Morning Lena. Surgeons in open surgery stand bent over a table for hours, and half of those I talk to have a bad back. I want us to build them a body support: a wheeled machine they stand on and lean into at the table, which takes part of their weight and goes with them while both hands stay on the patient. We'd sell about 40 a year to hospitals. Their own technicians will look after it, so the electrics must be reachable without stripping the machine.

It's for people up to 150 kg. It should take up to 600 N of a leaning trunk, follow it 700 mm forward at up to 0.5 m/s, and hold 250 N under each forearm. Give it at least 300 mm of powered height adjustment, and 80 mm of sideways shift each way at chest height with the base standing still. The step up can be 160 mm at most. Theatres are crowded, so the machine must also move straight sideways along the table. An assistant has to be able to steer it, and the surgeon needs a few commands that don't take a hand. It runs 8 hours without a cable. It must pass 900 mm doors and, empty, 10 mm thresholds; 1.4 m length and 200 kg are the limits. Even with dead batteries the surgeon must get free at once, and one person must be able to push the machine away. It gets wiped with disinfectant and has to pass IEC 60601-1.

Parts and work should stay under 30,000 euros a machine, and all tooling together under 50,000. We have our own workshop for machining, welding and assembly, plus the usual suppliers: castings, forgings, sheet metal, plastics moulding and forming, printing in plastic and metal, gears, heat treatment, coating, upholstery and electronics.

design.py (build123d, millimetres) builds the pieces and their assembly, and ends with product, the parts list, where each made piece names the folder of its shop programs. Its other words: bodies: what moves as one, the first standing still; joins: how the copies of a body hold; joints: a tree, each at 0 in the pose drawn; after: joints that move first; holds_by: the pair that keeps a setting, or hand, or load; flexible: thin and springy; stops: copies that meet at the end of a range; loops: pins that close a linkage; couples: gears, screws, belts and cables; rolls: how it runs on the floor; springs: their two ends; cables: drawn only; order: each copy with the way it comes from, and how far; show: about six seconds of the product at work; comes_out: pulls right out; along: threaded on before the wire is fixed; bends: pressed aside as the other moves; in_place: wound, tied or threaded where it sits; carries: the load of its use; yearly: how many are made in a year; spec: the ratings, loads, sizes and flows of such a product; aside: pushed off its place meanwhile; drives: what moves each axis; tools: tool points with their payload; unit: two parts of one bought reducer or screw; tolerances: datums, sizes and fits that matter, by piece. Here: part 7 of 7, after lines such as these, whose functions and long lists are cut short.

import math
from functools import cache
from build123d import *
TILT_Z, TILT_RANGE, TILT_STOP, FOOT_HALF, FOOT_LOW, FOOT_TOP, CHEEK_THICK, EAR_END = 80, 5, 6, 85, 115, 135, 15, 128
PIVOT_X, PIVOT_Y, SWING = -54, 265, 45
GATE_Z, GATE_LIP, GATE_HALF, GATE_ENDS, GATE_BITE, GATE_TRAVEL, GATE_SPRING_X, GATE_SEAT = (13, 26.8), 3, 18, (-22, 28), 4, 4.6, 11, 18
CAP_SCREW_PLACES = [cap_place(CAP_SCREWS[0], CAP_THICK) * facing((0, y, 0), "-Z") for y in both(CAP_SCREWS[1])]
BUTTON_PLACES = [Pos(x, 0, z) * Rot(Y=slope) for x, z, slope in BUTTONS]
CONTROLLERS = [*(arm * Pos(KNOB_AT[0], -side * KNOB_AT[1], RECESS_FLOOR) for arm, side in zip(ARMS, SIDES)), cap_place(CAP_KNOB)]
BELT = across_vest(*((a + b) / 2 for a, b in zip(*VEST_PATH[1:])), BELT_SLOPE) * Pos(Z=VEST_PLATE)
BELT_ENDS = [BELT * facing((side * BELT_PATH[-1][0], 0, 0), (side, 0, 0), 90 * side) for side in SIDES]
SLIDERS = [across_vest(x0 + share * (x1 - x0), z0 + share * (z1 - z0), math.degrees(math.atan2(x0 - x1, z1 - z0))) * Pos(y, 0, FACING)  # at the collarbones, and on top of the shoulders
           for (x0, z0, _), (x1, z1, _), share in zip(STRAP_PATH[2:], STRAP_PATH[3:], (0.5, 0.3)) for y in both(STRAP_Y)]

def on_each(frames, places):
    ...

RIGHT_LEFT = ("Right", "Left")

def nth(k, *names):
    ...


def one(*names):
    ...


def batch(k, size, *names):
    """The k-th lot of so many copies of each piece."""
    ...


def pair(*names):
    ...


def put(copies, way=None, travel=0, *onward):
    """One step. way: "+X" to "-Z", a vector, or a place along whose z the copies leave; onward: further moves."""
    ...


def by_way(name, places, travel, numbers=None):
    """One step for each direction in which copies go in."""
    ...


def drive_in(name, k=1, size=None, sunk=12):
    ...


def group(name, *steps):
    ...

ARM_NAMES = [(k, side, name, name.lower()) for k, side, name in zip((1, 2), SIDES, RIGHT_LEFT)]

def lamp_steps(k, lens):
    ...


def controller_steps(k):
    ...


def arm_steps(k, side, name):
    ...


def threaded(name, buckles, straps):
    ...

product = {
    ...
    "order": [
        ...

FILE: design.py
        group("mast", put("Spine-1"), put("@pulley 1", "-X", 40), put("@pulley 2", "+X", 40), *drive_in("Lug screw"),
              group("outlet block", put("Outlet block-1"), put("Fairlead-1", "-X", 60)), put("@outlet block", "+X", 40), *drive_in("Outlet bolt"),
              put(pair("Guide rail"), "-X", 40), *drive_in("Guide screw"), put(batch(1, 4, "Runner"), "-Z", 320), put("@screw", "-X", 50), *drive_in("Hanger screw"),
              put(pair("Limit switch", "End stop"), "-X", 40), *drive_in("Switch screw"), *drive_in("End stop screw"), put(batch(4, 2, "Cable clip"), "-Y", 20),
              put("Carriage-1", "-X", 40), *drive_in("Carriage screw"),
              put(pair("Spine block"), "-Z", 170), put(pair("Mast rib"), "-X", 60),
              group("mast rear", put("Mast rear-1"), put(pair("Slot brush"), "+X", 20)), put("@mast rear", "-X", 120), *drive_in("Mast screw")),
        put("@mast", "+X", 120), *drive_in("Spine bolt"),
        group("saddle bracket", put("Saddle web-1"), put("Root plate-1", "-X", 20), put("Seat tube-1", "+X", 20)), put("@saddle bracket", "+X", 40), *drive_in("Root bolt"),
        group("right shoulder", put("Right shoulder-1"), put(pair("Shoulder insert"), "-Z", 30), put(one("Stop button", "Stop head"), "+Z", 70), put("Panel nut-4", "-Z", 130)),
        group("left shoulder", put("Left shoulder-1"), put(batch(2, 2, "Shoulder insert"), "-Z", 30)),
        group("cap", put("Control cap-1"), put(pair("Cap insert"), CAP_SCREW_PLACES[0], 20), *controller_steps(3)),
        group("control cover", put("Control shell-1"), *by_way("Button", BUTTON_PLACES, 40), *by_way("Button nut", on_each(BUTTON_PLACES, [Rot(X=180)]), 40),
              put("@cap", CONTROLLERS[2], 40), put("Cap bracket-1", CAP_SCREW_PLACES[0], 60), *drive_in("Cap screw"), put("@right shoulder", "-Y", 60), put("@left shoulder", "+Y", 60)),
        put("@control cover", "+Z", 190, [-620, 0, 0]), *drive_in("Shoulder screw"), *drive_in("Cap bracket screw"),  # the mast's leads are plugged in first
        lamp_steps(3, "Mast lens-1"), group("mast front", put("Mast front-1"), put("@lamp 3", "+X", 50)), put("@mast front", "+X", 300), put("Mast band-1", "+X", 20), *drive_in("Band screw"),
        put("Outlet-1", "+X", 50), *drive_in("Outlet screw"),
        group("bracket shell", put("Right bracket shell-1"), put(pair("Bracket insert"), "+Y", 20)), put("@bracket shell", "-Y", 130), put("Left bracket shell-1", "+Y", 130), *drive_in("Bracket screw", sunk=70),
        group("saddle", put(one("Saddle", "Saddle rails")), put("Rail clamp-1", "+Z", 4, [0, 120, 0]), put("Seat post-1", "-Z", 30), *drive_in("Rail clamp screw")),
        put("Seat collar-1", "+Z", 30), put("@saddle", "+Z", 150),
        group("cross beam", put("Beam web-1"), *(put(one(f"{name} swing gearmotor", f"{name} swing shaft"), "-X", 30) for name in RIGHT_LEFT), *drive_in("Swing motor screw"), put(pair("Pinion"), "+Z", 30),
              put("Beam plate-2", "-Z", 20), *drive_in("Beam screw", 2, 6), put(pair("Pivot guard"), "+X", 30), *drive_in("Guard screw")),
        put("@cross beam", "-X", 40), *drive_in("Leg bolt"), *(step for k, side, name, _ in ARM_NAMES for step in arm_steps(k, side, name)),
        put("Beam plate-1", "+Z", 30), *drive_in("Beam screw", 1, 6), put("Servo drive-5", "-X", 30), *drive_in("Beam drive screw"),
        put(pair("Beam cover"), "-X", 110), *drive_in("Beam cover screw"), put("Housing top-1", "+Z", 120), put("Housing bottom-1", "-Z", 90, [0, -480, 0]), *drive_in("Housing screw", sunk=50),
        group("gate", put("Gate-1"), put(pair("Gate spring"), "+Z", 20)), group("catch", put("Catch-1"), put(batch(1, 4, "Catch magnet"), "-X", 20), put("@gate", "+X", 20)),
        threaded("load strap", "Strap bar-1", ["Load strap-1"]),
        *(threaded(f"{name} strap", one(f"{name} buckle", f"{name} tongue"), pair(f"{name} strap")) for name in ("Chest", "Belt")),
        group("vest", put("Vest plate-1"), put("@catch", "-X", 20), *drive_in("Coupling screw"), put("Yoke-1", "+X", 20), put("Hip belt-1", BELT, 20),
              put(pair("Webbing washer"), "-X", 10), put("@load strap", "-X", 60), *drive_in("Webbing screw"), put(pair("Shoulder pad"), "+X", 20),
              *(put(nth(k, layer), (0, side, 0), 70) for k, side, _, _ in ARM_NAMES for layer in ("Shoulder webbing", "Strap tail", "Strap buckle")),
              *({"put": [strap], "in_place": "threaded"} for strap in pair("Lifter strap", "Lower strap")), *by_way("Strap slider", SLIDERS, 20),
              put("@Chest strap", "+X", 20), put("@Belt strap", BELT, 180), *by_way("Belt keeper", BELT_ENDS, 20),
              put("Release tab-1", "+X", 40), {**put("Coupling-1", "-X", 40), "aside": {"Gate-1": [0, 0, GATE_TRAVEL]}}),
        put("@vest", "+X", 20, [0, 0, 800]),
    ],
    "show": [
        {"move": {"roll": 300, "right arm": SWING, "left arm": SWING}, "seconds": 1.3},
        {"move": {"lift": 180, "side support": 60}, "seconds": 1.2},
        {"move": {"right arm": 0, "left arm": 0, "tether": 120}, "seconds": 1},
        {"move": {"tilt": TILT_RANGE}, "seconds": 0.7},
        {"move": {"tilt": -TILT_RANGE}, "seconds": 1},
        {"move": {"tilt": 0, "tether": 0, "lift": 0, "side support": 0}, "seconds": 1.3},
    ],
    "spec": {"grams": 175000, "volts": 24, "watts": 60, "run_hours": 8, "loads": [{"joint": "tether", "newtons": 600}]},
}
